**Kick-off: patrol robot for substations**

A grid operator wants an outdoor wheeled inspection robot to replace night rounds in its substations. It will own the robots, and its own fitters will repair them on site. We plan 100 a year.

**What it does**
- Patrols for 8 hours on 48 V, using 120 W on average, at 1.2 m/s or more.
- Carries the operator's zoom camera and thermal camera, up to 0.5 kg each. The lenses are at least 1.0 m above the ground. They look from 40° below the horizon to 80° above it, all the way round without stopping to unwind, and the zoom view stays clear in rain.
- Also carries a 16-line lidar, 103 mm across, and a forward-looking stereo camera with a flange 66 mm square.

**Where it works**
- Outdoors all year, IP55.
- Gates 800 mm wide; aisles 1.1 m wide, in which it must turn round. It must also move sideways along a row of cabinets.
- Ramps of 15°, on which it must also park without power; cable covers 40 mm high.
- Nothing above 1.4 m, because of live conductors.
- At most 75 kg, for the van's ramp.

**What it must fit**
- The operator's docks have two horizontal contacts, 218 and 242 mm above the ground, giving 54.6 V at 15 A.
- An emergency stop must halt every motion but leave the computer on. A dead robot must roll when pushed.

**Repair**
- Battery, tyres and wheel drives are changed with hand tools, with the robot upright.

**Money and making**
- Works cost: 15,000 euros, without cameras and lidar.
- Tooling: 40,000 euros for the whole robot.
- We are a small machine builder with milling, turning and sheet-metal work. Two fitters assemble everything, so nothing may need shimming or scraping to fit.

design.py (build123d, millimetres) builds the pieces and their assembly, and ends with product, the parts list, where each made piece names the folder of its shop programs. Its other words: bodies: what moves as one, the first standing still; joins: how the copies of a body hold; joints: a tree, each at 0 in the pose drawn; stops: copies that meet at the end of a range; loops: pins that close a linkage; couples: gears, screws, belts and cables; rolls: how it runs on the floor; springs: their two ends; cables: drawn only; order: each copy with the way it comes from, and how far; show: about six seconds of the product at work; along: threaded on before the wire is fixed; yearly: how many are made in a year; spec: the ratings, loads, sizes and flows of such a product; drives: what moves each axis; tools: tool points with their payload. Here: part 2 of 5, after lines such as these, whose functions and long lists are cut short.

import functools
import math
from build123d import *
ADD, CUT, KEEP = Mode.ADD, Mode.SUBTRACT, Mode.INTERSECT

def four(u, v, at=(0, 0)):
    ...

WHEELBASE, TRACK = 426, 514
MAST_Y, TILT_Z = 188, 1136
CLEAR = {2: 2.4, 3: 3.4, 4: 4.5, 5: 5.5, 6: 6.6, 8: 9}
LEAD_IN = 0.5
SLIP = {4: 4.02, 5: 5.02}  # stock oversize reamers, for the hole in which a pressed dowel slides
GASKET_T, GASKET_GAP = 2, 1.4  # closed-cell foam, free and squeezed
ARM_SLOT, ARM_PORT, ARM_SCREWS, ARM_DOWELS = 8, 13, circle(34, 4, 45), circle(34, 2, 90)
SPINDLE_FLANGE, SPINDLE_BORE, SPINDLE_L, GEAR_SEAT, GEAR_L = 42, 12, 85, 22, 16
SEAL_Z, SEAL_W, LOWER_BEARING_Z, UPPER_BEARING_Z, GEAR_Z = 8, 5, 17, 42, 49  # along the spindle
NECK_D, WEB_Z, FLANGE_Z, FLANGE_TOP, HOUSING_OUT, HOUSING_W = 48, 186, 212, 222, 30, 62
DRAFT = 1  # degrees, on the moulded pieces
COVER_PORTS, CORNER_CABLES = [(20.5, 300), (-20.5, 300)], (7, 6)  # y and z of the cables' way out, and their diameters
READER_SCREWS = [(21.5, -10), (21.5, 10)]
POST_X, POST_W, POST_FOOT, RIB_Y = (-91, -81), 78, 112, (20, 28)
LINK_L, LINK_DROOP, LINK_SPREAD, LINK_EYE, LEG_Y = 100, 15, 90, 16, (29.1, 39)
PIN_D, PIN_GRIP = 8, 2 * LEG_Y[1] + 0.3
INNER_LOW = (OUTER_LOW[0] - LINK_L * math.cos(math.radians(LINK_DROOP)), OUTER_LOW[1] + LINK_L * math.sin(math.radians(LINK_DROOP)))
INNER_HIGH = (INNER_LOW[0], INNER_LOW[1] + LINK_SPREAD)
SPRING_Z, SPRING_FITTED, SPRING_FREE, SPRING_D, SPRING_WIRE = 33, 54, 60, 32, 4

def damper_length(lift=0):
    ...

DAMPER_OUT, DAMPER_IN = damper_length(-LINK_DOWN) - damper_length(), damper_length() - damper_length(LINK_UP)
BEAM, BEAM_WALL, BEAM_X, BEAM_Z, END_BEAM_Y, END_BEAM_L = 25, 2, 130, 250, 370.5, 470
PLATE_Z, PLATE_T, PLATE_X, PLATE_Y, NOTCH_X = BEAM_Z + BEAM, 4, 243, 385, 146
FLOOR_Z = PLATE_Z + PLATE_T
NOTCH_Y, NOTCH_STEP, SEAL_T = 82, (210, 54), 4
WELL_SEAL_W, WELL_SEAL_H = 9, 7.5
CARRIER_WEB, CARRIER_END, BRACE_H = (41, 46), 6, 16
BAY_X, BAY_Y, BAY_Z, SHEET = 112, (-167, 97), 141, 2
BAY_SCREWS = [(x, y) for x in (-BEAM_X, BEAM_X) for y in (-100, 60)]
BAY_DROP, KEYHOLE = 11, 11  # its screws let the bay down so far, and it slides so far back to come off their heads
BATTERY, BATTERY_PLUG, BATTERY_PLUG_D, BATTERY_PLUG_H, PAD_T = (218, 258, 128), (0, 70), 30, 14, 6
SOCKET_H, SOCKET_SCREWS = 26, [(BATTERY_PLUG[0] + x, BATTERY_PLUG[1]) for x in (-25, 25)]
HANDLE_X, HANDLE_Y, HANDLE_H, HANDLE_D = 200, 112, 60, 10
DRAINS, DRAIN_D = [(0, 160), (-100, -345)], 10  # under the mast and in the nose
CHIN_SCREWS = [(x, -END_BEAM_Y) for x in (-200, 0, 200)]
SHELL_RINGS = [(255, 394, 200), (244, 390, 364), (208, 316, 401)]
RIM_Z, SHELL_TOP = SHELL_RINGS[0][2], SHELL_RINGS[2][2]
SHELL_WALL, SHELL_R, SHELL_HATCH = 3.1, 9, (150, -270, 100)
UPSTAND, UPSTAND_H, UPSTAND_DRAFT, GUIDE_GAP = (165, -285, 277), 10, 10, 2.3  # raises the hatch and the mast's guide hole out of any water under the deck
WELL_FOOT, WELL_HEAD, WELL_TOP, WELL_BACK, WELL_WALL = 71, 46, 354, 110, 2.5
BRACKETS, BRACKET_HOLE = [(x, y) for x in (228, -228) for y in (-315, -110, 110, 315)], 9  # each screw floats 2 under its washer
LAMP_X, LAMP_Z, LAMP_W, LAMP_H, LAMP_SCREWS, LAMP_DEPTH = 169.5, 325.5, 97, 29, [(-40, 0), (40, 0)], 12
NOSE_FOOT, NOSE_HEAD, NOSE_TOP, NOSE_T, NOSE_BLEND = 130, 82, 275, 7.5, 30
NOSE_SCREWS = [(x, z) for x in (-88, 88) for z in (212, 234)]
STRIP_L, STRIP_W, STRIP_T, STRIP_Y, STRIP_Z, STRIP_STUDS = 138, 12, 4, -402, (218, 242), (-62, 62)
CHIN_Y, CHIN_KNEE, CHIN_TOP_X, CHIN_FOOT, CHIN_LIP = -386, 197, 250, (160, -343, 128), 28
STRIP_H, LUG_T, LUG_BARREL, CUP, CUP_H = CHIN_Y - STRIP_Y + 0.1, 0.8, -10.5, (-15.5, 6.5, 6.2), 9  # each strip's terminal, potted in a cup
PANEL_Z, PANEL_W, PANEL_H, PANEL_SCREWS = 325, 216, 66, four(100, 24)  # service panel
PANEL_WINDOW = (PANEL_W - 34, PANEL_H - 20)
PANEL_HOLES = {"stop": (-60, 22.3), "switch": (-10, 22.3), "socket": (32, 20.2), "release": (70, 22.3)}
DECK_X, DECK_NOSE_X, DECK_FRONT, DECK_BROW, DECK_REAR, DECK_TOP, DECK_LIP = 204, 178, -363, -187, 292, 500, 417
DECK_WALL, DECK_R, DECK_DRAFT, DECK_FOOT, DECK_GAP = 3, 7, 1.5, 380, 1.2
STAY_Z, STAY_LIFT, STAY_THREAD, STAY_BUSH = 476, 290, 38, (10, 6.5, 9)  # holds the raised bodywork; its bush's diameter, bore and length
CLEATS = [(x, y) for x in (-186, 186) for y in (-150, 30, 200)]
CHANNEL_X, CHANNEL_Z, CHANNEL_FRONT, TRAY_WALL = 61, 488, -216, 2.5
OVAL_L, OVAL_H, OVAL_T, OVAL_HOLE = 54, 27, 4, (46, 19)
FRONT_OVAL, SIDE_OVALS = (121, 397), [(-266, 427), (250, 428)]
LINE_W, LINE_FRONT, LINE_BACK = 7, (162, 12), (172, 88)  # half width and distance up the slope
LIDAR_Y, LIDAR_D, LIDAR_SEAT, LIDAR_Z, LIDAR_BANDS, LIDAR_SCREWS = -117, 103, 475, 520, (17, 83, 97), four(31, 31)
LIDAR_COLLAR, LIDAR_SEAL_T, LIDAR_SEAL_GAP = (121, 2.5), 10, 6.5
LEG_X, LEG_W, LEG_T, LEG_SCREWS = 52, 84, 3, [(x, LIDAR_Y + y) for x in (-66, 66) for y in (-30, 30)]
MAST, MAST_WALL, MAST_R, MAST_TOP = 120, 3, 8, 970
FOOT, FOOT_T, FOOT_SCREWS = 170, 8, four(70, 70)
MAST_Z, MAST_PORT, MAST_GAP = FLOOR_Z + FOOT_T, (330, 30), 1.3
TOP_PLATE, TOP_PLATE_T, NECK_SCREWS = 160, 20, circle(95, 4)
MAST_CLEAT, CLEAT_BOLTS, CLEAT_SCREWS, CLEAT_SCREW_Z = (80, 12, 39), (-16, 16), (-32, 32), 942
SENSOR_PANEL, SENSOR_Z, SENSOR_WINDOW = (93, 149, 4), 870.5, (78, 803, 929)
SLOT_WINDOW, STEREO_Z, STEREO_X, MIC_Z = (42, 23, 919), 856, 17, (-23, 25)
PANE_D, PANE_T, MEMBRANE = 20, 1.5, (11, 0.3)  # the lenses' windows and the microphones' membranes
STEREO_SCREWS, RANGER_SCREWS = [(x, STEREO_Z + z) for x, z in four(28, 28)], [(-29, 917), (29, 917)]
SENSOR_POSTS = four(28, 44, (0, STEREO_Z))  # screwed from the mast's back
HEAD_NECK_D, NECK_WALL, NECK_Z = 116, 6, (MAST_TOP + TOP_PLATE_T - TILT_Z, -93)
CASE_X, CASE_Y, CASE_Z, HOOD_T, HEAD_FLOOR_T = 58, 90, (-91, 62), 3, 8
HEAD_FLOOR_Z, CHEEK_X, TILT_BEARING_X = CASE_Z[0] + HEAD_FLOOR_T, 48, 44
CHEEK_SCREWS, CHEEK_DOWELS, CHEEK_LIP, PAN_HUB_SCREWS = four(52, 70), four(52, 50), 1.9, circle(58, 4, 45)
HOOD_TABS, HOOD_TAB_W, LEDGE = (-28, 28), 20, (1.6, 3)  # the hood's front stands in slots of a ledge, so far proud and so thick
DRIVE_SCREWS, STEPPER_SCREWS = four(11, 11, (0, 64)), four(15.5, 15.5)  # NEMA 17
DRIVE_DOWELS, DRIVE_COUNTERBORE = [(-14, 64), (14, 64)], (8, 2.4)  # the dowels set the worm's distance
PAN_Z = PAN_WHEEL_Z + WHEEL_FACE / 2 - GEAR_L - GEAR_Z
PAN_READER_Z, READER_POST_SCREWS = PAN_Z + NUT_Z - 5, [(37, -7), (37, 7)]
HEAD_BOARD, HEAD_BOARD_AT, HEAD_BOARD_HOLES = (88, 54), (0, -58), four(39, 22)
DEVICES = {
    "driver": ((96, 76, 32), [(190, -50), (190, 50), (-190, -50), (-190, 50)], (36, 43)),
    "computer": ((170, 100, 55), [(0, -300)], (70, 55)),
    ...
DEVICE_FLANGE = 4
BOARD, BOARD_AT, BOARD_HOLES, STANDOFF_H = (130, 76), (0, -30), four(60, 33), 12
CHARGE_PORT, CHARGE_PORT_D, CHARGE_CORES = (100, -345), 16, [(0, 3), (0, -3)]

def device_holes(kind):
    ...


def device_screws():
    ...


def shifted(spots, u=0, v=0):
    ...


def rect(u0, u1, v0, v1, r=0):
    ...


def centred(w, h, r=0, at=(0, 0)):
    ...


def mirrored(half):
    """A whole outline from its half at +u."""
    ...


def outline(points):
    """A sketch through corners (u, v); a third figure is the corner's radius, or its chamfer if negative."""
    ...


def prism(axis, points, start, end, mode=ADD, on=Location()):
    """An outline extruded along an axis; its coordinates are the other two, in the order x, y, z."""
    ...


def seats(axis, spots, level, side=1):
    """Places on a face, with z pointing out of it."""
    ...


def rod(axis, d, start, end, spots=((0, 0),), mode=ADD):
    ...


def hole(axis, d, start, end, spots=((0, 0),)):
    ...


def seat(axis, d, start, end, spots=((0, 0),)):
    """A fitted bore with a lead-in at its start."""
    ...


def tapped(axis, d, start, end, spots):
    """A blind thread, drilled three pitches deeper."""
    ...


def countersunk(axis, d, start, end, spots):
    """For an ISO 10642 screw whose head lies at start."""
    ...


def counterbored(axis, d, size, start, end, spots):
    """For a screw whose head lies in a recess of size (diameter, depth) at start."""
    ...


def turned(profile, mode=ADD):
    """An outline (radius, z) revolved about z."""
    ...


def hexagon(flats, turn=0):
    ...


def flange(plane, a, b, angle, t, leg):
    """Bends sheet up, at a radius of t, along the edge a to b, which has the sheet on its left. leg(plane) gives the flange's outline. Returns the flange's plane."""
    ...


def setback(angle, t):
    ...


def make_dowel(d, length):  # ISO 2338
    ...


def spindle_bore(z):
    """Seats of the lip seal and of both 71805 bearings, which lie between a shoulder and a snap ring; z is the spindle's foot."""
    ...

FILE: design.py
def make_link():
    r = LINK_EYE / 2
    with BuildPart() as link:
        prism("y", centred(LINK_L + 2 * r, 2 * r, r), -LEG_Y[1], LEG_Y[1])
        for side in (1, -1):
            prism("z", rect(min(side * 8, side * 90), max(side * 8, side * 90), -LEG_Y[0], LEG_Y[0], 6.5), -r, r, CUT)
            prism("z", centred(40, 2 * LEG_Y[0]), side * 4, side * r, CUT)
            seat("y", 10, side * LEG_Y[1], 0, [(-LINK_L / 2, 0), (LINK_L / 2, 0)])
    return link.part


def make_bush():
    with BuildPart() as bush:
        turned([(PIN_D / 2 + 0.02, -9), (5, -9, -0.4), (5, 0), (7.5, 0), (7.5, 1, -0.6), (PIN_D / 2 + 0.02, 1, -0.3)])
    return bush.part


def make_pivot_pin():
    r = PIN_D / 2 - 0.015
    with BuildPart() as pin:
        turned([(0, 2.5), (6, 2.5, -0.5), (6, 0), (r, 0), (r, -PIN_GRIP), (3, -PIN_GRIP), (3, -PIN_GRIP - 0.75), (r, -PIN_GRIP - 0.75), (r, -PIN_GRIP - 3, -0.7), (0, -PIN_GRIP - 3)])
    return pin.part


def damper_eye(z):
    rod("y", 16, -9, 9, [(0, z)])
    with Locations(*seats("y", [(0, z)], 0)):
        add(make_dowel(12, 2 * RIB_Y[0] - 0.2).moved(Pos(0, 0, 0.1 - RIB_Y[0])))
    hole("y", PIN_D + 0.04, -RIB_Y[0], RIB_Y[0], [(0, z)])


def make_damper_rod():
    """The damper's z runs from its lower eye to its upper one."""
    with BuildPart() as stem:
        turned([(0, 6), (6, 6), (6, SPRING_Z - 7), (SPRING_D / 2, SPRING_Z - 2), (SPRING_D / 2, SPRING_Z), (11.5, SPRING_Z), (11.5, SPRING_Z + 3), (4, SPRING_Z + 3), (4, 90), (8, 90), (8, 98), (0, 98)])
        damper_eye(0)
    return stem.part


def make_damper_body():
    top, collar = damper_length(), SPRING_Z + SPRING_FITTED
    with BuildPart() as body:
        turned([(4.05, 60), (11, 60, -1), (11, collar), (SPRING_D / 2, collar), (SPRING_D / 2, collar + 6), (11, collar + 6), (11, top - 24), (6, top - 14), (6, top - 6), (0, top - 6),
                (0, 98 + DAMPER_IN), (8.05, 98 + DAMPER_IN), (8.05, 90 - DAMPER_OUT), (4.05, 90 - DAMPER_OUT)])
        damper_eye(top)
    return body.part


def make_spring():
    with BuildPart() as spring:
        turned(rect(SPRING_D / 2 - SPRING_WIRE, SPRING_D / 2, 0, SPRING_FITTED))
    return spring.part


# ================================================================ Frame
def beam(length):
    prism("y", centred(BEAM, BEAM), -length / 2, length / 2)
    prism("y", centred(BEAM - 2 * BEAM_WALL, BEAM - 2 * BEAM_WALL), -length / 2, length / 2, CUT)


def make_long_beam():
    with BuildPart() as tube:
        beam(2 * END_BEAM_Y - BEAM)
        hole("z", CLEAR[6], -BEAM, BEAM, [(0, y) for x, y in BAY_SCREWS if x > 0])
    return tube.part


def make_end_beam():
    with BuildPart() as tube:
        beam(END_BEAM_L)
        hole("z", CLEAR[5], -BEAM, BEAM, [(0, x) for x, y in CHIN_SCREWS])
    return tube.part


def make_mast_brace():
    with BuildPart() as brace:
        prism("x", rect(-BEAM / 2, BEAM / 2, -BRACE_H, 0), BEAM / 2 - BEAM_X, BEAM_X - BEAM / 2)
        hole("z", 8, -BRACE_H, 0, [(x, 0) for x, y in FOOT_SCREWS if y > 0])
    return brace.part


def make_axle_carrier():
    """One block holds the inner pivots of the left and the right wishbones; its ends are welded to the long beams and its top to the base plate."""
    x, inside, low, (window, web), (slot, w) = TRACK / 2 + INNER_LOW[0], BEAM_X - BEAM / 2, INNER_LOW[1] - 11, CARRIER_WEB, RIB_Y
    with BuildPart() as carrier:
        prism("y", mirrored([(x + 11, low, 11), (x + 11, BEAM_Z - 2, 8.5), (inside, BEAM_Z + 3, 2), (inside, PLATE_Z, 2)]), -w, w)
        chamfer([edge for face in carrier.faces().filter_by(Axis.Y) for edge in face.edges()], 1)
        prism("y", rect(-window, window, low + 5, PLATE_Z - CARRIER_END, 10), -w, w, CUT)
        prism("z", centred(2 * window - 20, 2 * slot, 8.5), BEAM_Z, PLATE_Z, CUT)
        for side in (1, -1):
            prism("z", rect(*sorted((side * web, side * (inside - CARRIER_END))), -slot, slot, 8.5), low, PLATE_Z, CUT)  # room for the damper
            seat("y", PIN_D, side * w, 0, [(u, z) for u in (-x, x) for z in (INNER_LOW[1], INNER_HIGH[1])])
    return carrier.part


def make_handle():
    """Lifts and tows the robot; it hangs behind the shell's skirt."""
    ends = [(0, -HANDLE_Y), (0, HANDLE_Y)]
    with BuildPart() as handle:
        with BuildLine(Plane.YZ) as bow:
            FilletPolyline((-HANDLE_Y, 0), (-HANDLE_Y, HANDLE_D / 2 - HANDLE_H), (HANDLE_Y, HANDLE_D / 2 - HANDLE_H), (HANDLE_Y, 0), radius=20)
        with BuildSketch(), Locations(ends[0]):
            Circle(HANDLE_D / 2)
        sweep(path=bow.wire())
        hole("z", 6, 0, -12, ends)
    return handle.part


def make_base_plate():
    edge, (step_x, step_y) = [(PLATE_X, -PLATE_Y, 8)], NOTCH_STEP
    for y in (-WHEELBASE / 2, WHEELBASE / 2):
        edge += [(PLATE_X, y - NOTCH_Y, 2), (step_x, y - NOTCH_Y, 3), (step_x, y - step_y, 3), (NOTCH_X, y - step_y, 6), (NOTCH_X, y + step_y, 6), (step_x, y + step_y, 3), (step_x, y + NOTCH_Y, 3), (PLATE_X, y + NOTCH_Y, 2)]
    with BuildPart() as plate:
        prism("z", mirrored(edge + [(PLATE_X, PLATE_Y, 8)]), 0, PLATE_T)
        hole("z", BATTERY_PLUG_D + 6, 0, PLATE_T, [BATTERY_PLUG])
        hole("z", CHARGE_PORT_D, 0, PLATE_T, [CHARGE_PORT])
        hole("z", 8.7, 0, PLATE_T, BAY_SCREWS)
        hole("z", CLEAR[8], 0, PLATE_T, shifted(FOOT_SCREWS, 0, MAST_Y))
        hole("z", CLEAR[5], 0, PLATE_T, [(x, end * y) for end in (1, -1) for x, y in CHIN_SCREWS])
        hole("z", CLEAR[6], 0, PLATE_T, four(HANDLE_X, HANDLE_Y))
        hole("z", BRACKET_HOLE, 0, PLATE_T, BRACKETS)
        hole("z", DRAIN_D, 0, PLATE_T, DRAINS)
        hole("z", 4, 0, PLATE_T, device_screws() + LEG_SCREWS)
        hole("z", 3, 0, PLATE_T, shifted(BOARD_HOLES, *BOARD_AT))
    return plate.part


def make_end_seal():
    # End and side seals are 5.5 thick when free; they are drawn as the shell squeezes them, by 27 to 35 %
    start = -WHEELBASE / 2 - NOTCH_Y - 2
    with BuildPart() as seal:
        prism("z", mirrored([(PLATE_X, -PLATE_Y, 8), (PLATE_X, start), (PLATE_X + SEAL_T, start), (PLATE_X + SEAL_T, -PLATE_Y - SEAL_T, 8)]), 0, PLATE_T)
    return seal.part


def make_side_seal():
    end = WHEELBASE / 2 - NOTCH_Y - 2
    with BuildPart() as seal:
        prism("z", rect(PLATE_X, PLATE_X + SEAL_T, -end, end), 0, PLATE_T)
    return seal.part


def make_well_seal():
    # 10 high when free; drawn as the wheel well's foot squeezes it, by 26 to 39 %
    (x, y), w, back, end = NOTCH_STEP, WELL_SEAL_W, WELL_BACK - (WELL_WALL + WELL_SEAL_W) / 2, shell_side(FLOOR_Z + WELL_SEAL_H, SHELL_WALL)
    half = [(back, y + w), (x - w, y + w), (x - w, NOTCH_Y + w), (end, NOTCH_Y + w), (end, NOTCH_Y), (x, NOTCH_Y), (x, y), (back + w, y)]
    with BuildPart() as seal:
        prism("z", half + [(u, -v) for u, v in half[::-1]], 0, WELL_SEAL_H)
    return seal.part


def make_battery_bay():
    """It hangs in keyholes on four long screws, which jack the pack into its socket; each lip has a hand hold."""
    s, deep = setback(90, SHEET), BEAM_Z - BAY_Z
    x, y0, y1, gap = BAY_X - s, BAY_Y[0] + s, BAY_Y[1] - s, 3
    long, wide = (y1 - y0) / 2 - gap, x - gap
    lip = mirrored([(long, 0), (long, 27, 5), (75, 27, 5), (58, 66, 8)])
    with BuildPart() as bay:
        prism("z", [(-x, y0, -gap), (x, y0, -gap), (x, y1, -gap), (-x, y1, -gap)], 0, SHEET)
        for a, b in (((x, y0 + gap), (x, y1 - gap)), ((-x, y1 - gap), (-x, y0 + gap))):
            wall = flange(Plane.XY, a, b, 90, SHEET, lambda p: rect(-long, long, 0, deep - 2 * s))
            flange(Plane(wall.from_local_coords((0, 0, SHEET)), -wall.x_dir, -wall.z_dir), (long, deep - 2 * s), (-long, deep - 2 * s), 90, SHEET, lambda p: lip)
        for a, b in (((-wide, y0), (wide, y0)), ((wide, y1), (-wide, y1))):
            flange(Plane.XY, a, b, 90, SHEET, lambda p: [(-wide, 0), (wide, 0), (wide, deep - 10, 4), (-wide, deep - 10, 4)])
        hole("z", KEYHOLE, deep - SHEET, deep, shifted(BAY_SCREWS, 0, -KEYHOLE))
        for u, v in BAY_SCREWS:
            prism("z", centred(CLEAR[6], KEYHOLE + CLEAR[6], CLEAR[6] / 2, (u, v - KEYHOLE / 2)), deep - SHEET, deep, CUT)
        for side in (1, -1):
            prism("z", centred(24, 96, 11, (side * (BAY_X + 46), sum(BAY_Y) / 2)), deep - SHEET, deep, CUT)
    return bay.part


def make_battery():
    y = sum(BAY_Y) / 2
    with BuildPart() as pack:
        prism("z", centred(BATTERY[0], BATTERY[1], 10, (0, y)), 0, BATTERY[2])
        chamfer(pack.edges().group_by(Axis.Z)[0], 3)
        rod("z", BATTERY_PLUG_D, BATTERY[2], BATTERY[2] + BATTERY_PLUG_H, [BATTERY_PLUG])
        chamfer(pack.edges().group_by(Axis.Z)[-1], 1.5)
    return pack.part


def make_battery_socket():
    """Its spigot fills the base plate's hole; the pack's plug finds it by their lead-ins."""
    r, top = BATTERY_PLUG_D / 2, BAY_Z + SHEET + BATTERY[2] + BATTERY_PLUG_H - FLOOR_Z + 0.5
    with BuildPart() as socket:
        prism("z", centred(60, 42, 6), 0, DEVICE_FLANGE)
        turned([(0, -PLATE_T), (r + 2.8, -PLATE_T), (r + 2.8, 0), (19, 0), (19, SOCKET_H, -1), (0, SOCKET_H)])
        turned([(0, -PLATE_T), (r + 1.8, -PLATE_T), (r + 0.3, 1.5 - PLATE_T), (r + 0.3, top), (0, top)], CUT)
        hole("z", CLEAR[4], 0, DEVICE_FLANGE, shifted(SOCKET_SCREWS, -BATTERY_PLUG[0], -BATTERY_PLUG[1]))
    return socket.part


def make_battery_pad():
    """Squeezed from 6 to 4, it holds the pack down and seals round its plug."""
    with BuildPart() as pad:
        prism("z", rect(-97, 97, -142, BATTERY_PLUG[1] + 24, 10), 0, PAD_T)
        prism("z", rect(-75, 75, -120, BATTERY_PLUG[1] - 30, 10), 0, PAD_T, CUT)
        hole("z", BATTERY_PLUG_D, 0, PAD_T, [BATTERY_PLUG])
    return pad.part


STRIPS = [place * Rot(0, 0, turn) for place, turn in zip(seats("y", [(0, z) for z in STRIP_Z], STRIP_Y), (180, 0))]
TERMINALS = [strip * Pos(STRIP_STUDS[1], 0, STRIP_H) for strip in STRIPS]


def cup_outline(wall=0):
    return rect(CUP[0] - wall, CUP[1] + wall, -CUP[2] - wall, CUP[2] + wall, 5 + wall)


def chin_plane():
    x, y, z = CHIN_FOOT
    return Plane((0, y, z), x_dir=(-1, 0, 0), z_dir=(0, CHIN_KNEE - z, y - CHIN_Y))


def make_chin():
    """The sloping skid under nose and tail, with its side facets, its lip, and the leg that hangs it from the end beam."""
    base, (x, y, z) = chin_plane(), CHIN_FOOT
    run = math.hypot(CHIN_KNEE - z, y - CHIN_Y)
    knee = math.degrees(math.atan2(y - CHIN_Y, CHIN_KNEE - z))
    cheek = base.z_dir.get_angle(Vector(CHIN_KNEE - z, 0, CHIN_TOP_X - x))
    lean = (CHIN_TOP_X - x) / run
    low, high, gap = setback(90 - knee, SHEET), run - setback(knee, SHEET), 4
    side = lambda v: x + lean * v - setback(cheek, SHEET) * math.hypot(1, lean)
    half = [(side(low) - gap, low), (side(low + gap), low + gap), (side(high - 2 * gap), high - 2 * gap), (side(high) - 4 * gap, high)]
    lip, leg, tall = half[0][0], half[3][0], BEAM_Z - CHIN_KNEE - setback(knee, SHEET) - setback(90, SHEET)
    reach = math.dist(half[1], half[2]) / 2

    def facet(plane):
        tips = [plane.to_local_coords(Vector(math.copysign(u, plane.origin.X), v, w)) for u, v, w in ((x + 3, y + CHIN_LIP, z + 3), (CHIN_TOP_X, y + CHIN_LIP + 15, CHIN_KNEE))]
        return [(-reach, 0), (reach, 0), *((p.X, p.Y, 3) for p in sorted(tips, key=lambda p: -p.X))]

    with BuildPart() as chin:
        prism("z", mirrored(half), 0, SHEET, on=base.location)
        flange(base, (-lip, low), (lip, low), 90 - knee, SHEET, lambda p: [(-lip, 0), (lip, 0), (lip, CHIN_LIP - low, 3), (-lip, CHIN_LIP - low, 3)])
        for a, b in ((half[1], half[2]), ((-half[2][0], half[2][1]), (-half[1][0], half[1][1]))):
            face = flange(base, a, b, cheek, SHEET, facet)
            access = face.intersect(Axis((math.copysign(BRACKETS[0][0], face.origin.X), BRACKETS[0][1], 0), (0, 0, 1)))
            prism("z", centred(18, 25, 8.9), -SHEET, 2 * SHEET, CUT, Plane(access, x_dir=(0, 1, 0), z_dir=face.z_dir).location)  # passes the shell's screw and washer
        upright = flange(base, (leg, high), (-leg, high), knee, SHEET, lambda p: rect(-leg, leg, 0, tall))
        flange(upright, (leg, tall), (-leg, tall), 90, SHEET, lambda p: [(-leg, 0), (leg, 0), (leg, 23, 3), (-leg, 23, 3)])
        hole("z", 6.4, BEAM_Z - SHEET, BEAM_Z, CHIN_SCREWS)
        hole("y", CLEAR[4], CHIN_Y, CHIN_Y + SHEET, NOSE_SCREWS)
        for u in (1, -1):  # the terminals' cups pass through
            prism("y", rect(*sorted(u * (STRIP_STUDS[1] + v) for v in (CUP[0] - 3, CUP[1] + 3)), STRIP_Z[0] - 9, BEAM_Z + 10, 4), CHIN_Y, CHIN_Y + CUP_H + 1, CUT)
    return chin.part


def nose_outline(gap=0):
    return mirrored([(NOSE_FOOT + gap, RIM_Z), (NOSE_HEAD + gap, NOSE_TOP + gap, 12 + gap)])


def make_nose_plate():
    face, studs = CHIN_Y - NOSE_T, [(x, z) for z in STRIP_Z for x in STRIP_STUDS]
    with BuildPart() as nose:
        prism("y", nose_outline(), face, CHIN_Y)
        rod("y", STRIP_W, STRIP_Y + STRIP_T, face, studs)
        for place in TERMINALS:
            prism("z", cup_outline(1.3), -0.1, CUP_H - 0.1, on=place)
            prism("z", cup_outline(), -0.1, CUP_H, CUT, place)
        hole("y", 8.6, STRIP_Y, CHIN_Y, studs)
        hole("y", 5, CHIN_Y, CHIN_Y - 6.2, NOSE_SCREWS)
    return nose.part


def make_charging_strip():
    """Its face lies on z = 0. Both studs are bonded through the nose plate, and the lug is clamped on the end of one, metal to metal."""
    studs = [(x, 0) for x in STRIP_STUDS]
    with BuildPart() as strip:
        prism("z", centred(STRIP_L, STRIP_W, STRIP_W / 2), 0, STRIP_T)
        rod("z", 8, STRIP_T, STRIP_H, studs)
        tapped("z", 4, STRIP_H, STRIP_H - 8, studs[1:])
    return strip.part


def make_lug():
    with BuildPart() as lug:
        rod("z", 9, 0, LUG_T)
        prism("z", rect(LUG_BARREL, 0, -2.5, 2.5), 0, LUG_T)
        rod("z", 6, 0, CUP_H - 2, [(LUG_BARREL, 0)])
        hole("z", 4.3, 0, LUG_T)
    return lug.part


def make_potting():
    with BuildPart() as potting:
        prism("z", cup_outline(), 0, CUP_H - 0.1)
        add(make_lug(), mode=CUT)
        hole("z", 9, 0, LUG_T + 1)
        hole("z", 7, 0, LUG_T + 5)
        hole("z", 5, 0, CUP_H, [(LUG_BARREL, 0)])
    return potting.part


# ================================================================ Shell and deck
@functools.cache
def shell_body(wall=0):
    """The navy body's outside, or with a wall the room in it; it runs on below the rim."""
    (x0, y0, z0), (x1, y1, z1), (x2, y2, z2) = SHELL_RINGS
    upright = lambda a, b, z: a + (b - a) * (z - z0) / (z1 - z0) - wall
    facet = lambda b, c: c - wall * math.tan(math.atan2(z2 - z1, b - c) / 2)
    (x, front, rear), inset = UPSTAND, wall * math.tan(math.radians(45 - UPSTAND_DRAFT / 2))
    section = lambda a, b, c: mirrored([(upright(a, b, z), z) for z in (z0 - 20, z1 - 0.53 * wall)] + [(facet(b, c), z2 - wall)])
    with BuildPart() as body:
        prism("y", section(x0, x1, x2), -500, 500)
        prism("x", section(y0, y1, y2), -500, 500, KEEP)
        fillet([e for e in body.edges() if e.center().Z > z0], SHELL_R - wall)
        extrude(Pos(0, 0, z2 - wall) * outline(rect(inset - x, x - inset, front + inset, rear - inset, 30 - inset)), amount=UPSTAND_H, dir=(0, 0, 1), taper=UPSTAND_DRAFT)
        fillet(body.edges().group_by(Axis.Z)[-1], 8 - wall)
        fillet(body.faces().filter_by(Plane.XY).sort_by(Axis.Z)[-2].inner_wires()[0].edges(), 2 + wall)
    return body.part


def shell_side(z, wall=0):
    (x0, _, z0), (x1, _, z1), _ = SHELL_RINGS
    return x0 + (x1 - x0) * (z - z0) / (z1 - z0) - wall


def shell_face(end, x, z):
    """A place on the shell's front (-1) or rear (1) wall, z pointing out and y up."""
    (_, y0, z0), (_, y1, z1), _ = SHELL_RINGS
    lean = (y0 - y1) / (z1 - z0)
    return Plane((x, end * (y0 - lean * (z - z0)), z), x_dir=(-end, 0, 0), z_dir=(0, end, lean)).location


def well_outline(grow=0, y=0, low=RIM_Z - 12):
    lean = (WELL_FOOT - WELL_HEAD) / (WELL_TOP - RIM_Z)
    half = [(WELL_FOOT + grow + lean * (RIM_Z - low), low), (WELL_HEAD + grow * (1 - lean), WELL_TOP + grow, 8 + grow)]
    return [(p[0] + y, *p[1:]) for p in mirrored(half)]


SHELL_LEAN = math.degrees(math.atan2(SHELL_RINGS[0][1] - SHELL_RINGS[1][1], SHELL_RINGS[1][2] - RIM_Z))


def leaning(y, z, angle):
    """Turns a cut about x at a wall, so that it stands square to the opposite wall, on which the piece lies."""
    return Location((0, y, z), (angle, 0, 0)) * Pos(0, -y, -z)


def shell_windows():
    """What the router cuts out of each side of the formed shell: the axis, its lean, from, to, and the outlines."""
    wells, y = [well_outline(0, y) for y in (-WHEELBASE / 2, WHEELBASE / 2)], SHELL_RINGS[1][1]
    nose = mirrored([(NOSE_FOOT + 25, RIM_Z - 7), (NOSE_FOOT + 25, RIM_Z - 1.5), (NOSE_FOOT + 1.6, RIM_Z - 1.5, NOSE_BLEND), (NOSE_HEAD + 0.4, NOSE_TOP + 0.6, 12)])
    top = [rect(-SHELL_HATCH[0], SHELL_HATCH[0], *SHELL_HATCH[1:], 25), centred(MAST + 2 * GUIDE_GAP, MAST + 2 * GUIDE_GAP, MAST_R + GUIDE_GAP, (0, MAST_Y))]
    lamps = [centred(LAMP_W + 0.8, LAMP_H + 0.8, 2.2, (x, LAMP_Z)) for x in (-LAMP_X, LAMP_X)]
    return {"top": ("z", Location(), SHELL_TOP, SHELL_TOP + UPSTAND_H + 1, top), "side": ("x", Location(), -300, 300, wells),
            "front": ("y", leaning(-y, LAMP_Z, SHELL_LEAN), -y - 20, 10 - y, [nose] + lamps), "rear": ("y", leaning(y, PANEL_Z, -SHELL_LEAN), y - 10, y + 20, [centred(*PANEL_WINDOW, 6, (0, PANEL_Z))])}


def cut_windows(windows):
    for axis, lean, start, end, outlines in windows.values():
        for window in outlines:
            prism(axis, window, start, end, CUT, lean)


def make_shell():
    windows = shell_windows()
    with BuildPart() as shell:
        add(shell_body())
        add(shell_body(SHELL_WALL), mode=CUT)
        prism("z", centred(600, 900), 0, RIM_Z, CUT)
        cut_windows(windows)
        hole("z", CLEAR[4], SHELL_TOP - 10, SHELL_TOP + 1, CLEATS)
        with Locations(*(windows["rear"][1] * s for s in seats("y", shifted(PANEL_SCREWS, 0, PANEL_Z), SHELL_RINGS[1][1]))):
            Cylinder(CLEAR[4] / 2, 20, mode=CUT)
    return shell.part


def well_body(wall):
    """The recess, grown by a wall; it narrows inward by the draft and runs on below the shell's rim."""
    mouth = SHELL_RINGS[0][0] + 25
    with BuildPart() as body:
        section = outline(well_outline(wall + (mouth - shell_side(WELL_TOP)) * math.tan(math.radians(DRAFT)), low=RIM_Z - 40))
        extrude(Plane.YZ.offset(mouth).location * section, amount=mouth - WELL_BACK + wall, dir=(-1, 0, 0), taper=DRAFT)
        fillet([e for e in body.edges().group_by(Axis.X)[0] if e.center().Z > RIM_Z - 30], 2 + wall)
    return body.part


def beyond_shell(wall):
    """The outline of what lies outside the shell's side, less a wall."""
    return [(shell_side(z, wall), z) for z in (RIM_Z - 50, WELL_TOP + 50)] + [(320, WELL_TOP + 50), (320, RIM_Z - 50)]


def make_wheel_well():
    """Lines a side recess; its rim is bonded to the shell, its foot and two wings press on the well seal. The wheel's axle lies at y = 0."""
    slope, wing_x, wing_y = math.tan(math.radians(0.55)), NOTCH_STEP[0] - WELL_SEAL_W - 1, NOTCH_Y + WELL_SEAL_W
    foot = lambda x: (x, FLOOR_Z + WELL_SEAL_H - 0.1 - (x - WELL_BACK + WELL_WALL) * slope)
    with BuildPart() as wings:
        prism("y", [foot(wing_x), foot(260), (260, foot(wing_x)[1] + 2 + (260 - wing_x) * slope), (wing_x, foot(wing_x)[1] + 2)], -100, 100)
        prism("z", [(wing_x, -wing_y), (260, -wing_y - 0.6), (260, wing_y + 0.6), (wing_x, wing_y)], FLOOR_Z, WELL_TOP, KEEP)
    with BuildPart() as well:
        prism("x", [(u, min(v, WELL_TOP + 6), *r) for u, v, *r in well_outline(9)], 200, 260)
        prism("y", beyond_shell(SHELL_WALL + WELL_WALL), -100, 100, KEEP)
        add([well_body(WELL_WALL), wings.part])
        prism("y", beyond_shell(SHELL_WALL), -100, 100, CUT)
        prism("y", [(100, 100), (260, 100), (260, RIM_Z), (214, RIM_Z + 0.8), foot(214), foot(100)], -100, 100, CUT)
        add(well_body(0), mode=CUT)
        for (y, _), d in zip(COVER_PORTS, CORNER_CABLES):  # the back wall holds the corner's cables down on the seal
            r, top = d / 2 + 0.2, FLOOR_Z + WELL_SEAL_H + d
            prism("x", [(y - r, FLOOR_Z), (y + r, FLOOR_Z), (y + r, top + 0.2, r), (y - r, top + 0.2, r)], WELL_BACK - 5, WELL_BACK + 1, CUT)
    return well.part


def make_shell_bracket():
    """Stands on the base plate; its leg, at +x, is bonded to the shell in a jig that has the frame's holes and the mast's place."""
    angle = 90 + math.degrees(math.atan2(shell_side(0) - shell_side(100), 100))
    edge = shell_side(FLOOR_Z, SHELL_WALL) - BRACKETS[0][0] - setback(angle, SHEET)
    with BuildPart() as bracket:
        prism("z", [(-10, -10, 3), (edge, -10), (edge, 10), (-10, 10, 3)], 0, SHEET)
        flange(Plane.XY, (edge, -10), (edge, 10), angle, SHEET, lambda p: [(-10, 0), (10, 0), (10, 56, 3), (-10, 56, 3)])
        hole("z", 6.4, 0, SHEET)
    return bracket.part


def make_lamp_lens():
    back = -SHELL_WALL
    with BuildPart() as lens:
        prism("z", centred(LAMP_W, LAMP_H, 2), back, 0)
        prism("z", centred(LAMP_W + 10, LAMP_H + 10, 4), back - 2, back)
        prism("z", centred(LAMP_W - 26, LAMP_H - 5, 2), back - 2, -2, CUT)
        rod("z", 7, -LAMP_DEPTH, back - 2, LAMP_SCREWS)
        hole("z", 2.3, -LAMP_DEPTH, -3.4, LAMP_SCREWS)
    return lens.part


def board(size, holes):
    with BuildPart() as pcb:
        prism("z", centred(*size, 2), 0, 1.6)
        hole("z", 3.2, 0, 1.6, holes)
    return pcb.part


def make_lamp_board():
    return board((LAMP_W - 5, LAMP_H - 1), LAMP_SCREWS)


def make_control_board():
    return board(BOARD, BOARD_HOLES)


def make_head_board():
    return board(HEAD_BOARD, HEAD_BOARD_HOLES)

def deck_plan(z, wall=0):
    """The deck's walls at a height, as half an outline from nose to tail."""
    lean = (z - SHELL_TOP) * math.tan(math.radians(DECK_DRAFT)) + wall
    taper = math.atan2(DECK_X - DECK_NOSE_X, DECK_BROW - DECK_FRONT)
    return [(DECK_NOSE_X - lean * (1 - math.sin(taper)) / math.cos(taper), DECK_FRONT + lean, 11 - lean), (DECK_X - lean, DECK_BROW + lean * math.tan(taper / 2), 30 - lean), (DECK_X - lean, DECK_REAR - lean, 11 - lean)]


DECK_SLOPE = math.degrees(math.atan2(DECK_TOP - DECK_LIP, DECK_BROW - DECK_FRONT))
SLOPE = Location((0, DECK_FRONT, DECK_LIP), (DECK_SLOPE, 0, 0))


@functools.cache
def deck_body(wall=0):
    """The deck's outside, or with a wall the room in it; it runs on below its foot."""
    low, rise = DECK_FOOT - 20, math.tan(math.radians(DECK_SLOPE))
    sink_slope, brow = wall / math.cos(math.radians(DECK_SLOPE)), DECK_BROW + wall * math.tan(math.radians(DECK_SLOPE / 2))
    with BuildPart() as body:
        for z in (low, DECK_TOP + 10):
            with BuildSketch(Plane.XY.offset(z)):
                add(outline(mirrored(deck_plan(z, wall))))
        loft(ruled=True)
        prism("x", [(DECK_FRONT - 20, low), (DECK_REAR + 20, low), (DECK_REAR + 20, DECK_TOP - wall), (brow, DECK_TOP - wall, 20 - wall), (DECK_FRONT - 20, DECK_LIP - 20 * rise - sink_slope)], -250, 250, KEEP)
        roof = [f for f in body.faces() if f.normal_at().Z > 0.5]
        walls = [e for f in body.faces() if abs(f.normal_at().Z) < 0.5 for e in f.edges()]
        fillet([e for f in roof for e in f.edges() if e in walls], DECK_R - wall)
    return body.part


def deck_seat():
    """The line of the deck's foot, seen from the side; the cleats hold it a seal's thickness over the shell."""
    (_, y1, z1), (_, y2, z2) = SHELL_RINGS[1:]
    return [(-y2 - (y1 - y2) * (z2 + DECK_GAP - DECK_FOOT) / (z2 - z1), DECK_FOOT), (-y2, z2 + DECK_GAP)]


def under_deck():
    toe, heel = deck_seat()
    return [(DECK_FRONT - 20, DECK_FOOT - 30), (DECK_REAR + 20, DECK_FOOT - 30), (DECK_REAR + 20, heel[1]), heel, toe, (DECK_FRONT - 20, DECK_FOOT)]


STAY = Plane((0, deck_plan(STAY_Z)[2][1], STAY_Z), x_dir=(-1, 0, 0), z_dir=(0, 1, math.tan(math.radians(DECK_DRAFT)))).location
STAY_HOLE_Z = round((STAY * Pos(0, 0, -STAY_THREAD)).position.Z) + STAY_LIFT


def oval_places():
    tilt = math.tan(math.radians(DECK_DRAFT))
    places = [Plane((side * FRONT_OVAL[0], deck_plan(FRONT_OVAL[1])[0][1], FRONT_OVAL[1]), x_dir=(1, 0, 0), z_dir=(0, -1, tilt)).location for side in (1, -1)]
    for side in (1, -1):
        for k, (y, z) in enumerate(SIDE_OVALS):
            wall = lambda z: (lambda a, b: (Vector(side * (a[0] + (b[0] - a[0]) * (y - a[1]) / (b[1] - a[1])), y, z), Vector(side * (b[0] - a[0]), b[1] - a[1], 0) * side))(*deck_plan(z)[k:k + 2])
            at, along = wall(z)
            places.append(Plane(at, x_dir=along, z_dir=along.cross(wall(z + 10)[0] - at)).location)
    return places


def line_outline(grow=0):
    """The U of light on the deck's slope."""
    (x0, v0), (x1, v1), w = LINE_FRONT, LINE_BACK, LINE_W / 2 + grow
    return mirrored([(x0 + w, v0 - w, w), (x1 + w, v1 + grow, w - 0.3), (x1 - w, v1 + grow, w - 0.3), (x0 - w + 0.6, v0 + w, 1)])


def deck_windows():
    """What the router cuts out of the formed deck, in the form of the shell's windows."""
    ovals = lambda spots: [centred(OVAL_HOLE[0] + 1.6, OVAL_HOLE[1] + 1.4, OVAL_HOLE[1] / 2 + 0.7, at) for at in spots]
    top = mirrored([(MAST / 2 + MAST_GAP, CHANNEL_FRONT - 0.3, 3.3), (MAST / 2 + MAST_GAP, MAST_Y + MAST / 2 + MAST_GAP, MAST_R + 1)])
    return {"top": ("z", Location(), CHANNEL_Z - 20, DECK_TOP + 1, [top]), "slope": ("z", SLOPE, -DECK_WALL - 1, 1, [line_outline(0.15)]), "side": ("x", Location(), -250, 250, ovals(SIDE_OVALS)),
            "front": ("y", leaning(DECK_FRONT, FRONT_OVAL[1], DECK_DRAFT), DECK_FRONT - 5, DECK_FRONT + 10, ovals([(side * FRONT_OVAL[0], FRONT_OVAL[1]) for side in (1, -1)]))}


def make_deck():
    with BuildPart() as deck:
        add(deck_body())
        add(deck_body(DECK_WALL), mode=CUT)
        prism("x", under_deck(), -250, 250, CUT)
        cut_windows(deck_windows())
        with Locations(STAY):
            Cylinder(12.5 / 2, 4 * DECK_WALL, mode=CUT)
    return deck.part


def make_deck_seal():
    """A bead of adhesive sealant, which closes the seam between deck and shell all round."""
    with BuildPart() as seal:
        add(deck_body())
        add(deck_body(DECK_WALL), mode=CUT)
        prism("x", under_deck(), -250, 250, KEEP)
        add(shell_body(), mode=CUT)
    return seal.part


def make_stay_block():
    """Bonded to the deck's rear wall and roof, it carries the plunger on which the raised bodywork hangs."""
    with BuildPart() as block:
        prism("z", rect(-15, 15, -12, 30, 3), 7 - STAY_THREAD, 0, on=STAY)
        add(deck_body(DECK_WALL), mode=KEEP)
        with Locations(STAY):
            Cylinder(12.3 / 2, 2 * STAY_THREAD, mode=CUT)
    return block.part


def make_stay_body():
    with BuildPart() as body:
        prism("z", hexagon(17), 0, 7)
        rod("z", 12, -STAY_THREAD, 0)
        hole("z", 6.05, -STAY_THREAD, 7)
    return body.part


def make_stay_pin():
    """Drawn back in its rest position; given a quarter turn, it springs 9 forward into the mast's bush."""
    with BuildPart() as pin:
        turned([(0, -STAY_THREAD - 2), (3, -STAY_THREAD - 2, -0.6), (3, 7), (7, 7), (7, 24, 3), (12.5, 27, 1.5), (12.5, 34, 3), (0, 34)])
    return pin.part


def make_deck_cleat():
    """Bonded to the deck's wall, which lies at +x."""
    wall = lambda z: deck_plan(SHELL_TOP + z)[1][0] - DECK_WALL - CLEATS[-1][0]
    with BuildPart() as cleat:
        prism("y", [(-8, 0), (wall(0), 0), (wall(26), 26), (wall(26) - 3, 26), (wall(10) - 3, 10, 3), (-8, 10, 2)], -20, 20)
        hole("z", 5, 0, 8, [(0, 0)])
    return cleat.part


def make_lidar_tray():
    mast, low = MAST_Y - MAST / 2, CHANNEL_Z - TRAY_WALL
    drop = DECK_WALL + TRAY_WALL + 0.3
    brow = (DECK_BROW, DECK_TOP - drop)
    toe = (CHANNEL_FRONT - 8, brow[1] - (DECK_BROW - CHANNEL_FRONT + 8) * math.tan(math.radians(DECK_SLOPE)))
    with BuildPart() as ledge:  # bonded under the deck
        prism("x", [toe, brow, (mast, brow[1]), (mast, DECK_TOP), (toe[0], DECK_TOP)], -CHANNEL_X - 9, CHANNEL_X + 9)
        add(deck_body(DECK_WALL), mode=KEEP)
    with BuildPart() as tray:
        prism("z", rect(-CHANNEL_X, CHANNEL_X, CHANNEL_FRONT, mast + MAST_R - 1, 3), low - 6, DECK_TOP + 1)
        add(deck_body(), mode=KEEP)
        prism("x", [(CHANNEL_FRONT - 1, low - 7), (mast + 20, low - 7), (mast + 20, low), (CHANNEL_FRONT + 14, low), (CHANNEL_FRONT - 1, low - 6.5)], -70, 70, CUT)
        add(ledge.part)
        rod("z", LIDAR_COLLAR[0], LIDAR_SEAT + LIDAR_COLLAR[1] + LIDAR_SEAL_GAP, low, [(0, LIDAR_Y)])
        prism("y", rect(TRAY_WALL - CHANNEL_X, CHANNEL_X - TRAY_WALL, CHANNEL_Z, DECK_TOP + 5, 2), CHANNEL_FRONT - 10, mast + 20, CUT)
        prism("z", centred(MAST + 2 * MAST_GAP, MAST + 2 * MAST_GAP, MAST_R + MAST_GAP, (0, MAST_Y)), low - 10, DECK_TOP + 1, CUT)
        hole("z", LIDAR_D + 4, low - 10, DECK_TOP, [(0, LIDAR_Y)])
    return tray.part


def make_light_guide():
    with BuildPart() as guide:
        prism("z", line_outline(), 0, 3)
    return guide.part


def make_led_strip():
    (x0, v0), (x1, v1), w = LINE_FRONT, LINE_BACK, LINE_W / 2 + 2
    with BuildPart() as strip:
        prism("z", mirrored([(x0 + w, v0 - w + 1, 4), (x1 + w, v1 + 6, 1), (x1 - w, v1 + 6, 1), (x0 - w, v0 + w)]), -3, 0)
    return strip.part


def make_sonar():
    with BuildPart() as sonar:
        prism("z", centred(OVAL_L, OVAL_H, OVAL_H / 2), 0, OVAL_T)
        fillet(sonar.edges().group_by(Axis.Z)[-1], OVAL_T - 0.5)
        prism("z", centred(*OVAL_HOLE, OVAL_HOLE[1] / 2), -13, 0)
    return sonar.part


# ================================================================ Service panel and electrics
def make_service_panel():
    with BuildPart() as panel:
        prism("z", centred(PANEL_W, PANEL_H, 6), 0, SHEET)
        hole("z", CLEAR[4], 0, SHEET, PANEL_SCREWS)
        for x, d in PANEL_HOLES.values():
            hole("z", d, 0, SHEET, [(x, 0)])
    return panel.part


def panel_ring(t, high, holes):
    with BuildPart() as ring:
        prism("z", centred(PANEL_W, high, 6), 0, t)
        prism("z", centred(*PANEL_WINDOW, 6), 0, t, CUT)
        hole("z", holes, 0, t, PANEL_SCREWS)
    return ring.part


def make_panel_gasket():
    return panel_ring(GASKET_T, PANEL_H, CLEAR[4])


def make_panel_frame():
    """Bonded inside the shell, it carries the panel's nuts."""
    return panel_ring(SHEET, PANEL_H - 2, 5.4)


def panel_unit(thread, collar, high, deep):
    """A panel-mounted unit: its collar on z = 0, its threaded body behind."""
    turned([(0, high), (collar / 2, high, -1), (collar / 2, 0), (thread / 2, 0), (thread / 2, -13), (thread / 2 - 1.5, -13), (thread / 2 - 1.5, -deep, -1), (0, -deep)])


def make_stop_body():
    with BuildPart() as body:
        panel_unit(22, 29.5, 11, 17)
    return body.part


def make_stop_head():
    with BuildPart() as head:
        turned([(0, 11), (9, 11), (9, 20), (20, 20, 1), (20, 39, 9), (0, 39)])
    return head.part


def make_key_switch():
    """Its key is out."""
    with BuildPart() as switch:
        panel_unit(22, 30, 9, 17)
        rod("z", 19, 9, 12)
        prism("z", centred(2, 8), 4, 12, CUT)
    return switch.part


def make_contacts(w, h, deep):
    with BuildPart() as block:
        prism("z", centred(w, h, 1), -deep, -17)
    return block.part


def make_charge_socket():
    with BuildPart() as socket:
        panel_unit(20, 25, 12, 20)
        hole("z", 16, 3, 12)
    return socket.part


TERMINAL_H = 8


def make_device(kind):
    """A bought unit on its mounting flange, with a row of plugs along its top."""
    (w, d, h), _, (u, v) = DEVICES[kind]
    with BuildPart() as unit:
        prism("z", centred(max(w, 2 * u + 10), max(d, 2 * v + 10), 3), 0, DEVICE_FLANGE)
        prism("z", centred(w, d, 3), DEVICE_FLANGE, h)
        prism("z", centred(w - 8, 12, 1) if w >= d else centred(12, d - 8, 1), h, h + TERMINAL_H)
        if kind in ("computer", "driver"):  # cooling fins
            for y in (-0.4, -0.3, -0.2, 0.2, 0.3, 0.4):
                prism("z", centred(w + 2, d / 20, 0, (0, y * d)), h - 6, h, CUT)
        hole("z", CLEAR[4], 0, DEVICE_FLANGE, device_holes(kind))
    return unit.part


def bent_strip(points, t):
    """The section of sheet that is bent square at each inner point of its middle line."""
    at = [Vector(*p) for p in points]
    ways = [(b - a).normalized() for a, b in zip(at, at[1:])]
    sides = []
    for side in (1, -1):
        out = [Vector(-w.Y, w.X) * side * t / 2 for w in ways]
        bends = [(*tuple(p + a + b)[:2], t if u.cross(w).Z * side > 0 else 2 * t) for p, a, b, u, w in zip(at[1:], out, out[1:], ways, ways[1:])]
        sides.append([tuple(at[0] + out[0])[:2], *bends, tuple(at[-1] + out[-1])[:2]])
    return sides[0] + sides[1][::-1]


def make_lidar_leg():
    high, foot = LIDAR_SEAT - FLOOR_Z, LEG_SCREWS[-1][0] + 9
    with BuildPart() as leg:
        prism("y", bent_strip([(foot, LEG_T / 2), (LEG_X - LEG_T / 2, LEG_T / 2), (LEG_X - LEG_T / 2, high - LEG_T / 2), (22, high - LEG_T / 2)], LEG_T), -LEG_W / 2, LEG_W / 2)
        prism("x", rect(-24, 24, 30, high - 30, 12), LEG_X - LEG_T, LEG_X, CUT)
        hole("z", CLEAR[4], 0, LEG_T, shifted(LEG_SCREWS[2:], 0, -LIDAR_Y))
        hole("z", CLEAR[4], high - LEG_T, high, LIDAR_SCREWS[2:])
    return leg.part


def make_lidar_base():
    high, (wide, collar) = LIDAR_Z - LIDAR_SEAT, LIDAR_COLLAR
    with BuildPart() as base:
        turned([(39, 0, -LEAD_IN), (wide / 2, 0, -LEAD_IN), (wide / 2, collar), (LIDAR_D / 2, collar), (LIDAR_D / 2, high, -1), (39, high, -LEAD_IN)])
        hole("z", CLEAR[4], 0, high, LIDAR_SCREWS)
    return base.part


def make_lidar_seal():
    """The tray squeezes it on the base's collar from 10 to 6.5, so it stays shut if the roof stands 2 high or low."""
    with BuildPart() as seal:
        rod("z", LIDAR_COLLAR[0], 0, LIDAR_SEAL_T)
        hole("z", LIDAR_D, 0, LIDAR_SEAL_T)
    return seal.part


def make_lidar_foot():
    with BuildPart() as foot:
        turned([(0, -14), (8, -14), (8, -2), (38.9, -2, -0.5), (38.9, 0), (LIDAR_D / 2 + 0.5, 0, -1), (LIDAR_D / 2 + 0.5, LIDAR_BANDS[0], -1), (0, LIDAR_BANDS[0])])
        hole("z", 4, 0, 9, LIDAR_SCREWS)
        hole("y", 4, -LIDAR_D, 0.5 - LIDAR_D / 2, [(0, LIDAR_BANDS[0] / 2 - 2)])  # marks its zero
    return foot.part


def make_lidar_window():
    with BuildPart() as window:
        rod("z", LIDAR_D - 1, *LIDAR_BANDS[:2])
    return window.part


def make_lidar_cap():
    with BuildPart() as cap:
        turned([(0, LIDAR_BANDS[1]), (LIDAR_D / 2 + 0.5, LIDAR_BANDS[1], -1), (LIDAR_D / 2 + 0.5, LIDAR_BANDS[2], 3), (0, LIDAR_BANDS[2])])
    return cap.part


# ================================================================ Mast: the origin lies on the floor under its middle
def make_mast():
    with BuildPart() as mast:
        prism("z", centred(MAST, MAST, MAST_R), MAST_Z, MAST_TOP)
        prism("z", centred(MAST - 2 * MAST_WALL, MAST - 2 * MAST_WALL, MAST_R - MAST_WALL), MAST_Z, MAST_TOP, CUT)
        prism("y", rect(-SENSOR_WINDOW[0] / 2, SENSOR_WINDOW[0] / 2, *SENSOR_WINDOW[1:], 5), -MAST, 0, CUT)
        prism("y", centred(2 * MAST_PORT[1], MAST_PORT[1], 10, (0, MAST_PORT[0])), -MAST, 0, CUT)
        hole("y", CLEAR[5], MAST / 2, 0, [(x, CLEAT_SCREW_Z) for x in CLEAT_SCREWS])
        hole("x", CLEAR[5], -MAST / 2, 0, [(y, CLEAT_SCREW_Z) for y in CLEAT_SCREWS])
        seat("y", STAY_BUSH[0], MAST / 2, 0, [(0, STAY_HOLE_Z)])
        countersunk("y", 4, MAST / 2, 0, SENSOR_POSTS)
    return mast.part


def make_stay_bush():
    """Pressed in flush with the mast's back; it is blind, to keep the rain out."""
    d, bore, length = STAY_BUSH
    with BuildPart() as bush:
        turned([(0, -length), (d / 2 + 0.02, -length, -LEAD_IN), (d / 2 + 0.02, 0), (bore / 2, 0), (bore / 2, 1.5 - length), (0, 1.5 - length)])
    return bush.part


def make_mast_seal():
    """Foam tape round the mast; deck and tray squeeze it from 2 to 1.3."""
    with BuildPart() as seal:
        prism("z", centred(MAST + 2 * GASKET_T, MAST + 2 * GASKET_T, MAST_R + GASKET_T), CHANNEL_Z - TRAY_WALL - 6, DECK_TOP - 0.5)
        prism("z", centred(MAST, MAST, MAST_R), MAST_Z, DECK_TOP, CUT)
        prism("y", rect(MAST_R - MAST / 2, MAST / 2 - MAST_R, CHANNEL_Z, DECK_TOP), -MAST, 0, CUT)
    return seal.part


def make_mast_foot():
    with BuildPart() as foot:
        prism("z", centred(FOOT, FOOT, 12), 0, FOOT_T)
        prism("z", centred(MAST - 18, MAST - 18, 10), 0, FOOT_T, CUT)
        hole("z", CLEAR[8], 0, FOOT_T, FOOT_SCREWS)
    return foot.part


# The cleats lie on two adjacent walls, so the tube's width and wall may stray; none of their screws is behind the sensor panel.
CLEAT_Y = MAST / 2 - MAST_WALL - MAST_CLEAT[1] / 2
CLEAT_SPOTS = [(x, CLEAT_Y) for x in CLEAT_BOLTS] + [(-CLEAT_Y, y) for y in CLEAT_BOLTS]


def make_top_plate():
    with BuildPart() as plate:
        prism("z", centred(TOP_PLATE, TOP_PLATE, 10), 0, TOP_PLATE_T)
        chamfer(plate.edges().group_by(Axis.Z)[-1], 1)
        seat("z", 70, TOP_PLATE_T, 0)
        hole("z", CLEAR[6], 0, TOP_PLATE_T, NECK_SCREWS)
        hole("z", 11, 0, 10, NECK_SCREWS)
        tapped("z", 5, 0, 12, CLEAT_SPOTS)
    return plate.part


def make_mast_cleat():
    w, t, h = MAST_CLEAT
    with BuildPart() as cleat:
        prism("z", centred(w, t), -h, 0)
        chamfer(cleat.edges().group_by(Axis.Z)[0], 1)
        hole("z", CLEAR[5], -h, 0, [(x, 0) for x in CLEAT_BOLTS])
        hole("y", 5, -t, t, [(x, CLEAT_SCREW_Z - MAST_TOP) for x in CLEAT_SCREWS])
    return cleat.part


SENSOR_FACE, SENSOR_BACK = -MAST / 2 - SENSOR_PANEL[2], -MAST / 2 + 10
STEREO_LENSES = [(x, STEREO_Z) for x in (-STEREO_X, STEREO_X)]
MICROPHONES = [(0, STEREO_Z + z) for z in MIC_Z]


def make_sensor_panel():
    w, h, z = SLOT_WINDOW
    barrel = [(p[0], p[1] + STEREO_Z, p[2]) for p in mirrored([(27, -34, 10), (35, 0, 70), (27, 34, 10)])]
    with BuildPart() as panel:
        prism("y", centred(*SENSOR_PANEL[:2], 9, (0, SENSOR_Z)), SENSOR_FACE, -MAST / 2 - GASKET_GAP)
        chamfer(panel.edges().group_by(Axis.Y)[0], 1)
        prism("y", rect(0.3 - SENSOR_WINDOW[0] / 2, SENSOR_WINDOW[0] / 2 - 0.3, SENSOR_WINDOW[1] + 0.3, SENSOR_WINDOW[2] - 0.3, 5), -MAST / 2 - GASKET_GAP, SENSOR_BACK)
        rod("y", 10, SENSOR_BACK, MAST / 2 - MAST_WALL, SENSOR_POSTS)
        hole("y", 5, MAST / 2 - MAST_WALL, MAST / 2 - MAST_WALL - 6.2, SENSOR_POSTS)
        prism("y", barrel, SENSOR_FACE, SENSOR_FACE + 3, CUT)
        rod("y", 26, SENSOR_FACE + 0.5, SENSOR_FACE + 3, STEREO_LENSES)
        hole("y", 14.6, SENSOR_FACE, SENSOR_BACK, STEREO_LENSES)
        hole("y", PANE_D + 0.4, SENSOR_FACE, SENSOR_FACE + 0.5 + PANE_T, STEREO_LENSES)
        hole("y", 7, SENSOR_FACE, SENSOR_BACK, MICROPHONES)
        prism("y", centred(w, h, h / 2, (0, z)), SENSOR_FACE, SENSOR_FACE + PANE_T, CUT)
        prism("y", centred(w - 7, h - 8, h / 2 - 4, (0, z)), SENSOR_FACE, SENSOR_BACK, CUT)
        hole("y", 2.3, SENSOR_BACK, SENSOR_BACK - 8.4, STEREO_SCREWS + RANGER_SCREWS)
    return panel.part


def make_disc(d, t):  # windows and membranes
    with BuildPart() as disc:
        rod("z", d, 0, t)
    return disc.part


def make_ranger_window():
    w, h, _ = SLOT_WINDOW
    with BuildPart() as window:
        prism("z", centred(w - 0.5, h - 0.5, h / 2 - 0.25), 0, PANE_T)
    return window.part


def make_sensor_gasket():
    with BuildPart() as gasket:
        prism("z", centred(SENSOR_PANEL[0] - 1, SENSOR_PANEL[1] - 1, 8.5), 0, GASKET_T)
        prism("z", rect(-SENSOR_WINDOW[0] / 2, SENSOR_WINDOW[0] / 2, *(z - SENSOR_Z for z in SENSOR_WINDOW[1:]), 5), 0, GASKET_T, CUT)
    return gasket.part


def make_stereo_camera():
    with BuildPart() as camera:
        prism("y", centred(66, 66, 4, (0, STEREO_Z)), SENSOR_BACK, SENSOR_BACK + 2)
        prism("y", centred(48, 60, 3, (0, STEREO_Z)), SENSOR_BACK + 2, SENSOR_BACK + 22)
        rod("y", 14, SENSOR_FACE + 2.5, SENSOR_BACK, STEREO_LENSES)
        rod("y", 6.4, SENSOR_FACE + 5, SENSOR_BACK, MICROPHONES)
        hole("y", CLEAR[3], SENSOR_BACK, SENSOR_BACK + 2, STEREO_SCREWS)
    return camera.part


def make_ranger():
    w, h, z = SLOT_WINDOW
    with BuildPart() as ranger:
        prism("y", centred(68, 18, 3, (0, z)), SENSOR_BACK, SENSOR_BACK + 2)
        prism("y", centred(46, 18, 2, (0, z)), SENSOR_BACK + 2, SENSOR_BACK + 16)
        prism("y", centred(w - 7.6, h - 8.6, h / 2 - 4.3, (0, z)), SENSOR_FACE + 2, SENSOR_BACK)
        hole("y", CLEAR[3], SENSOR_BACK, SENSOR_BACK + 2, RANGER_SCREWS)
    return ranger.part


# ================================================================ Head
def make_neck():
    # The spindle's flange lies clear in its recess, and the two dowels locate it
    (low, top), room, recess = NECK_Z, HEAD_NECK_D / 2 - NECK_WALL, SPINDLE_FLANGE / 2 + 0.1
    with BuildPart() as neck:
        turned([(30, low - 2), (34.97, low - 2, -LEAD_IN), (34.97, low), (HEAD_NECK_D / 2, low, -0.5), (HEAD_NECK_D / 2, top, -1), (room, top, -0.5), (room, PAN_Z + 2), (recess, PAN_Z + 2, -LEAD_IN),
                (recess, PAN_Z), (10, PAN_Z), (10, PAN_Z - 10), (30, PAN_Z - 10)])
        hole("z", CLEAR[4], PAN_Z - 10, PAN_Z, ARM_SCREWS)
        seat("z", SLIP[5], PAN_Z, PAN_Z - 10, [(y, x) for x, y in ARM_DOWELS])
        tapped("z", 6, low, low + 13, NECK_SCREWS)
        hole("y", 3, room - 1, HEAD_NECK_D, [(0, PAN_Z + 3.6)])  # drains the room outside the pan seal
    return neck.part


def make_head_socket():
    """Ends the slip ring's leads; it is bonded in the neck, under the pan spindle's foot at z = 0."""
    with BuildPart() as socket:
        turned([(0, -18), (8, -18, -LEAD_IN), (8, -10), (9.95, -10), (9.95, -0.5, -LEAD_IN), (0, -0.5)])
    return socket.part


HEAD_PLUG_END = -60


def make_head_plug():
    with BuildPart() as plug:
        turned([(0, HEAD_PLUG_END), (7.5, HEAD_PLUG_END), (9, HEAD_PLUG_END + 12), (9, -26), (10, -26), (10, -11, -LEAD_IN), (8, -11), (8, -18), (0, -18)])
    return plug.part


def make_pan_hub():
    low, top = PAN_Z + SEAL_Z, PAN_Z + GEAR_Z + 2
    with BuildPart() as hub:
        turned([(0, low), (NECK_D / 2, low, -0.5), (NECK_D / 2, CASE_Z[0] - 5), (34, CASE_Z[0] - 5, -0.5), (34, CASE_Z[0], -0.5), (22.98, CASE_Z[0]), (22.98, top, -LEAD_IN), (0, top)])
        spindle_bore(PAN_Z)
        hole("z", CLEAR[4], CASE_Z[0] - 5, CASE_Z[0], PAN_HUB_SCREWS)
    return hub.part


def make_head_floor():
    x, y, z = CASE_X - 2, CASE_Y - HOOD_T - GASKET_GAP, (CASE_Z[0], HEAD_FLOOR_Z)
    with BuildPart() as floor:
        prism("z", rect(-x, x, -y, y), *z)
        prism("z", rect(-x, x, -CASE_Y - LEDGE[0], -y), z[0], z[0] + LEDGE[1])
        for u in HOOD_TABS:
            prism("z", centred(HOOD_TAB_W + 4, HOOD_T + 0.4, HOOD_T / 2 + 0.2, (u, HOOD_T / 2 + 0.2 - CASE_Y)), *z, CUT)
        seat("z", 46, *z)
        hole("z", 4, *z, PAN_HUB_SCREWS + READER_POST_SCREWS + CHEEK_DOWELS)
        hole("z", CLEAR[4], *z, CHEEK_SCREWS)
        counterbored("z", 4, DRIVE_COUNTERBORE, *z, DRIVE_SCREWS)
        seat("z", 5, *z, DRIVE_DOWELS)
        hole("z", 3, *z, shifted(HEAD_BOARD_HOLES, *HEAD_BOARD_AT))
    return floor.part


TILT_DRIVE_SCREWS, TILT_DRIVE_DOWELS = ([(-y, x) for x, y in spots] for spots in (DRIVE_SCREWS, DRIVE_DOWELS))
TILT_READER_SCREWS = [(y, x) for x, y in READER_SCREWS]
TAPE_X = (CHEEK_X + CASE_X - CHEEK_LIP) / 2


def under_hood(gap, foot):
    """The outline of the room under the hood, less a gap."""
    y, top = CASE_Y - HOOD_T - gap, CASE_Z[1] - HOOD_T - gap
    return [(-y, foot), (y, foot), (y, top, HOOD_T - gap), (-y, top, HOOD_T - gap)]
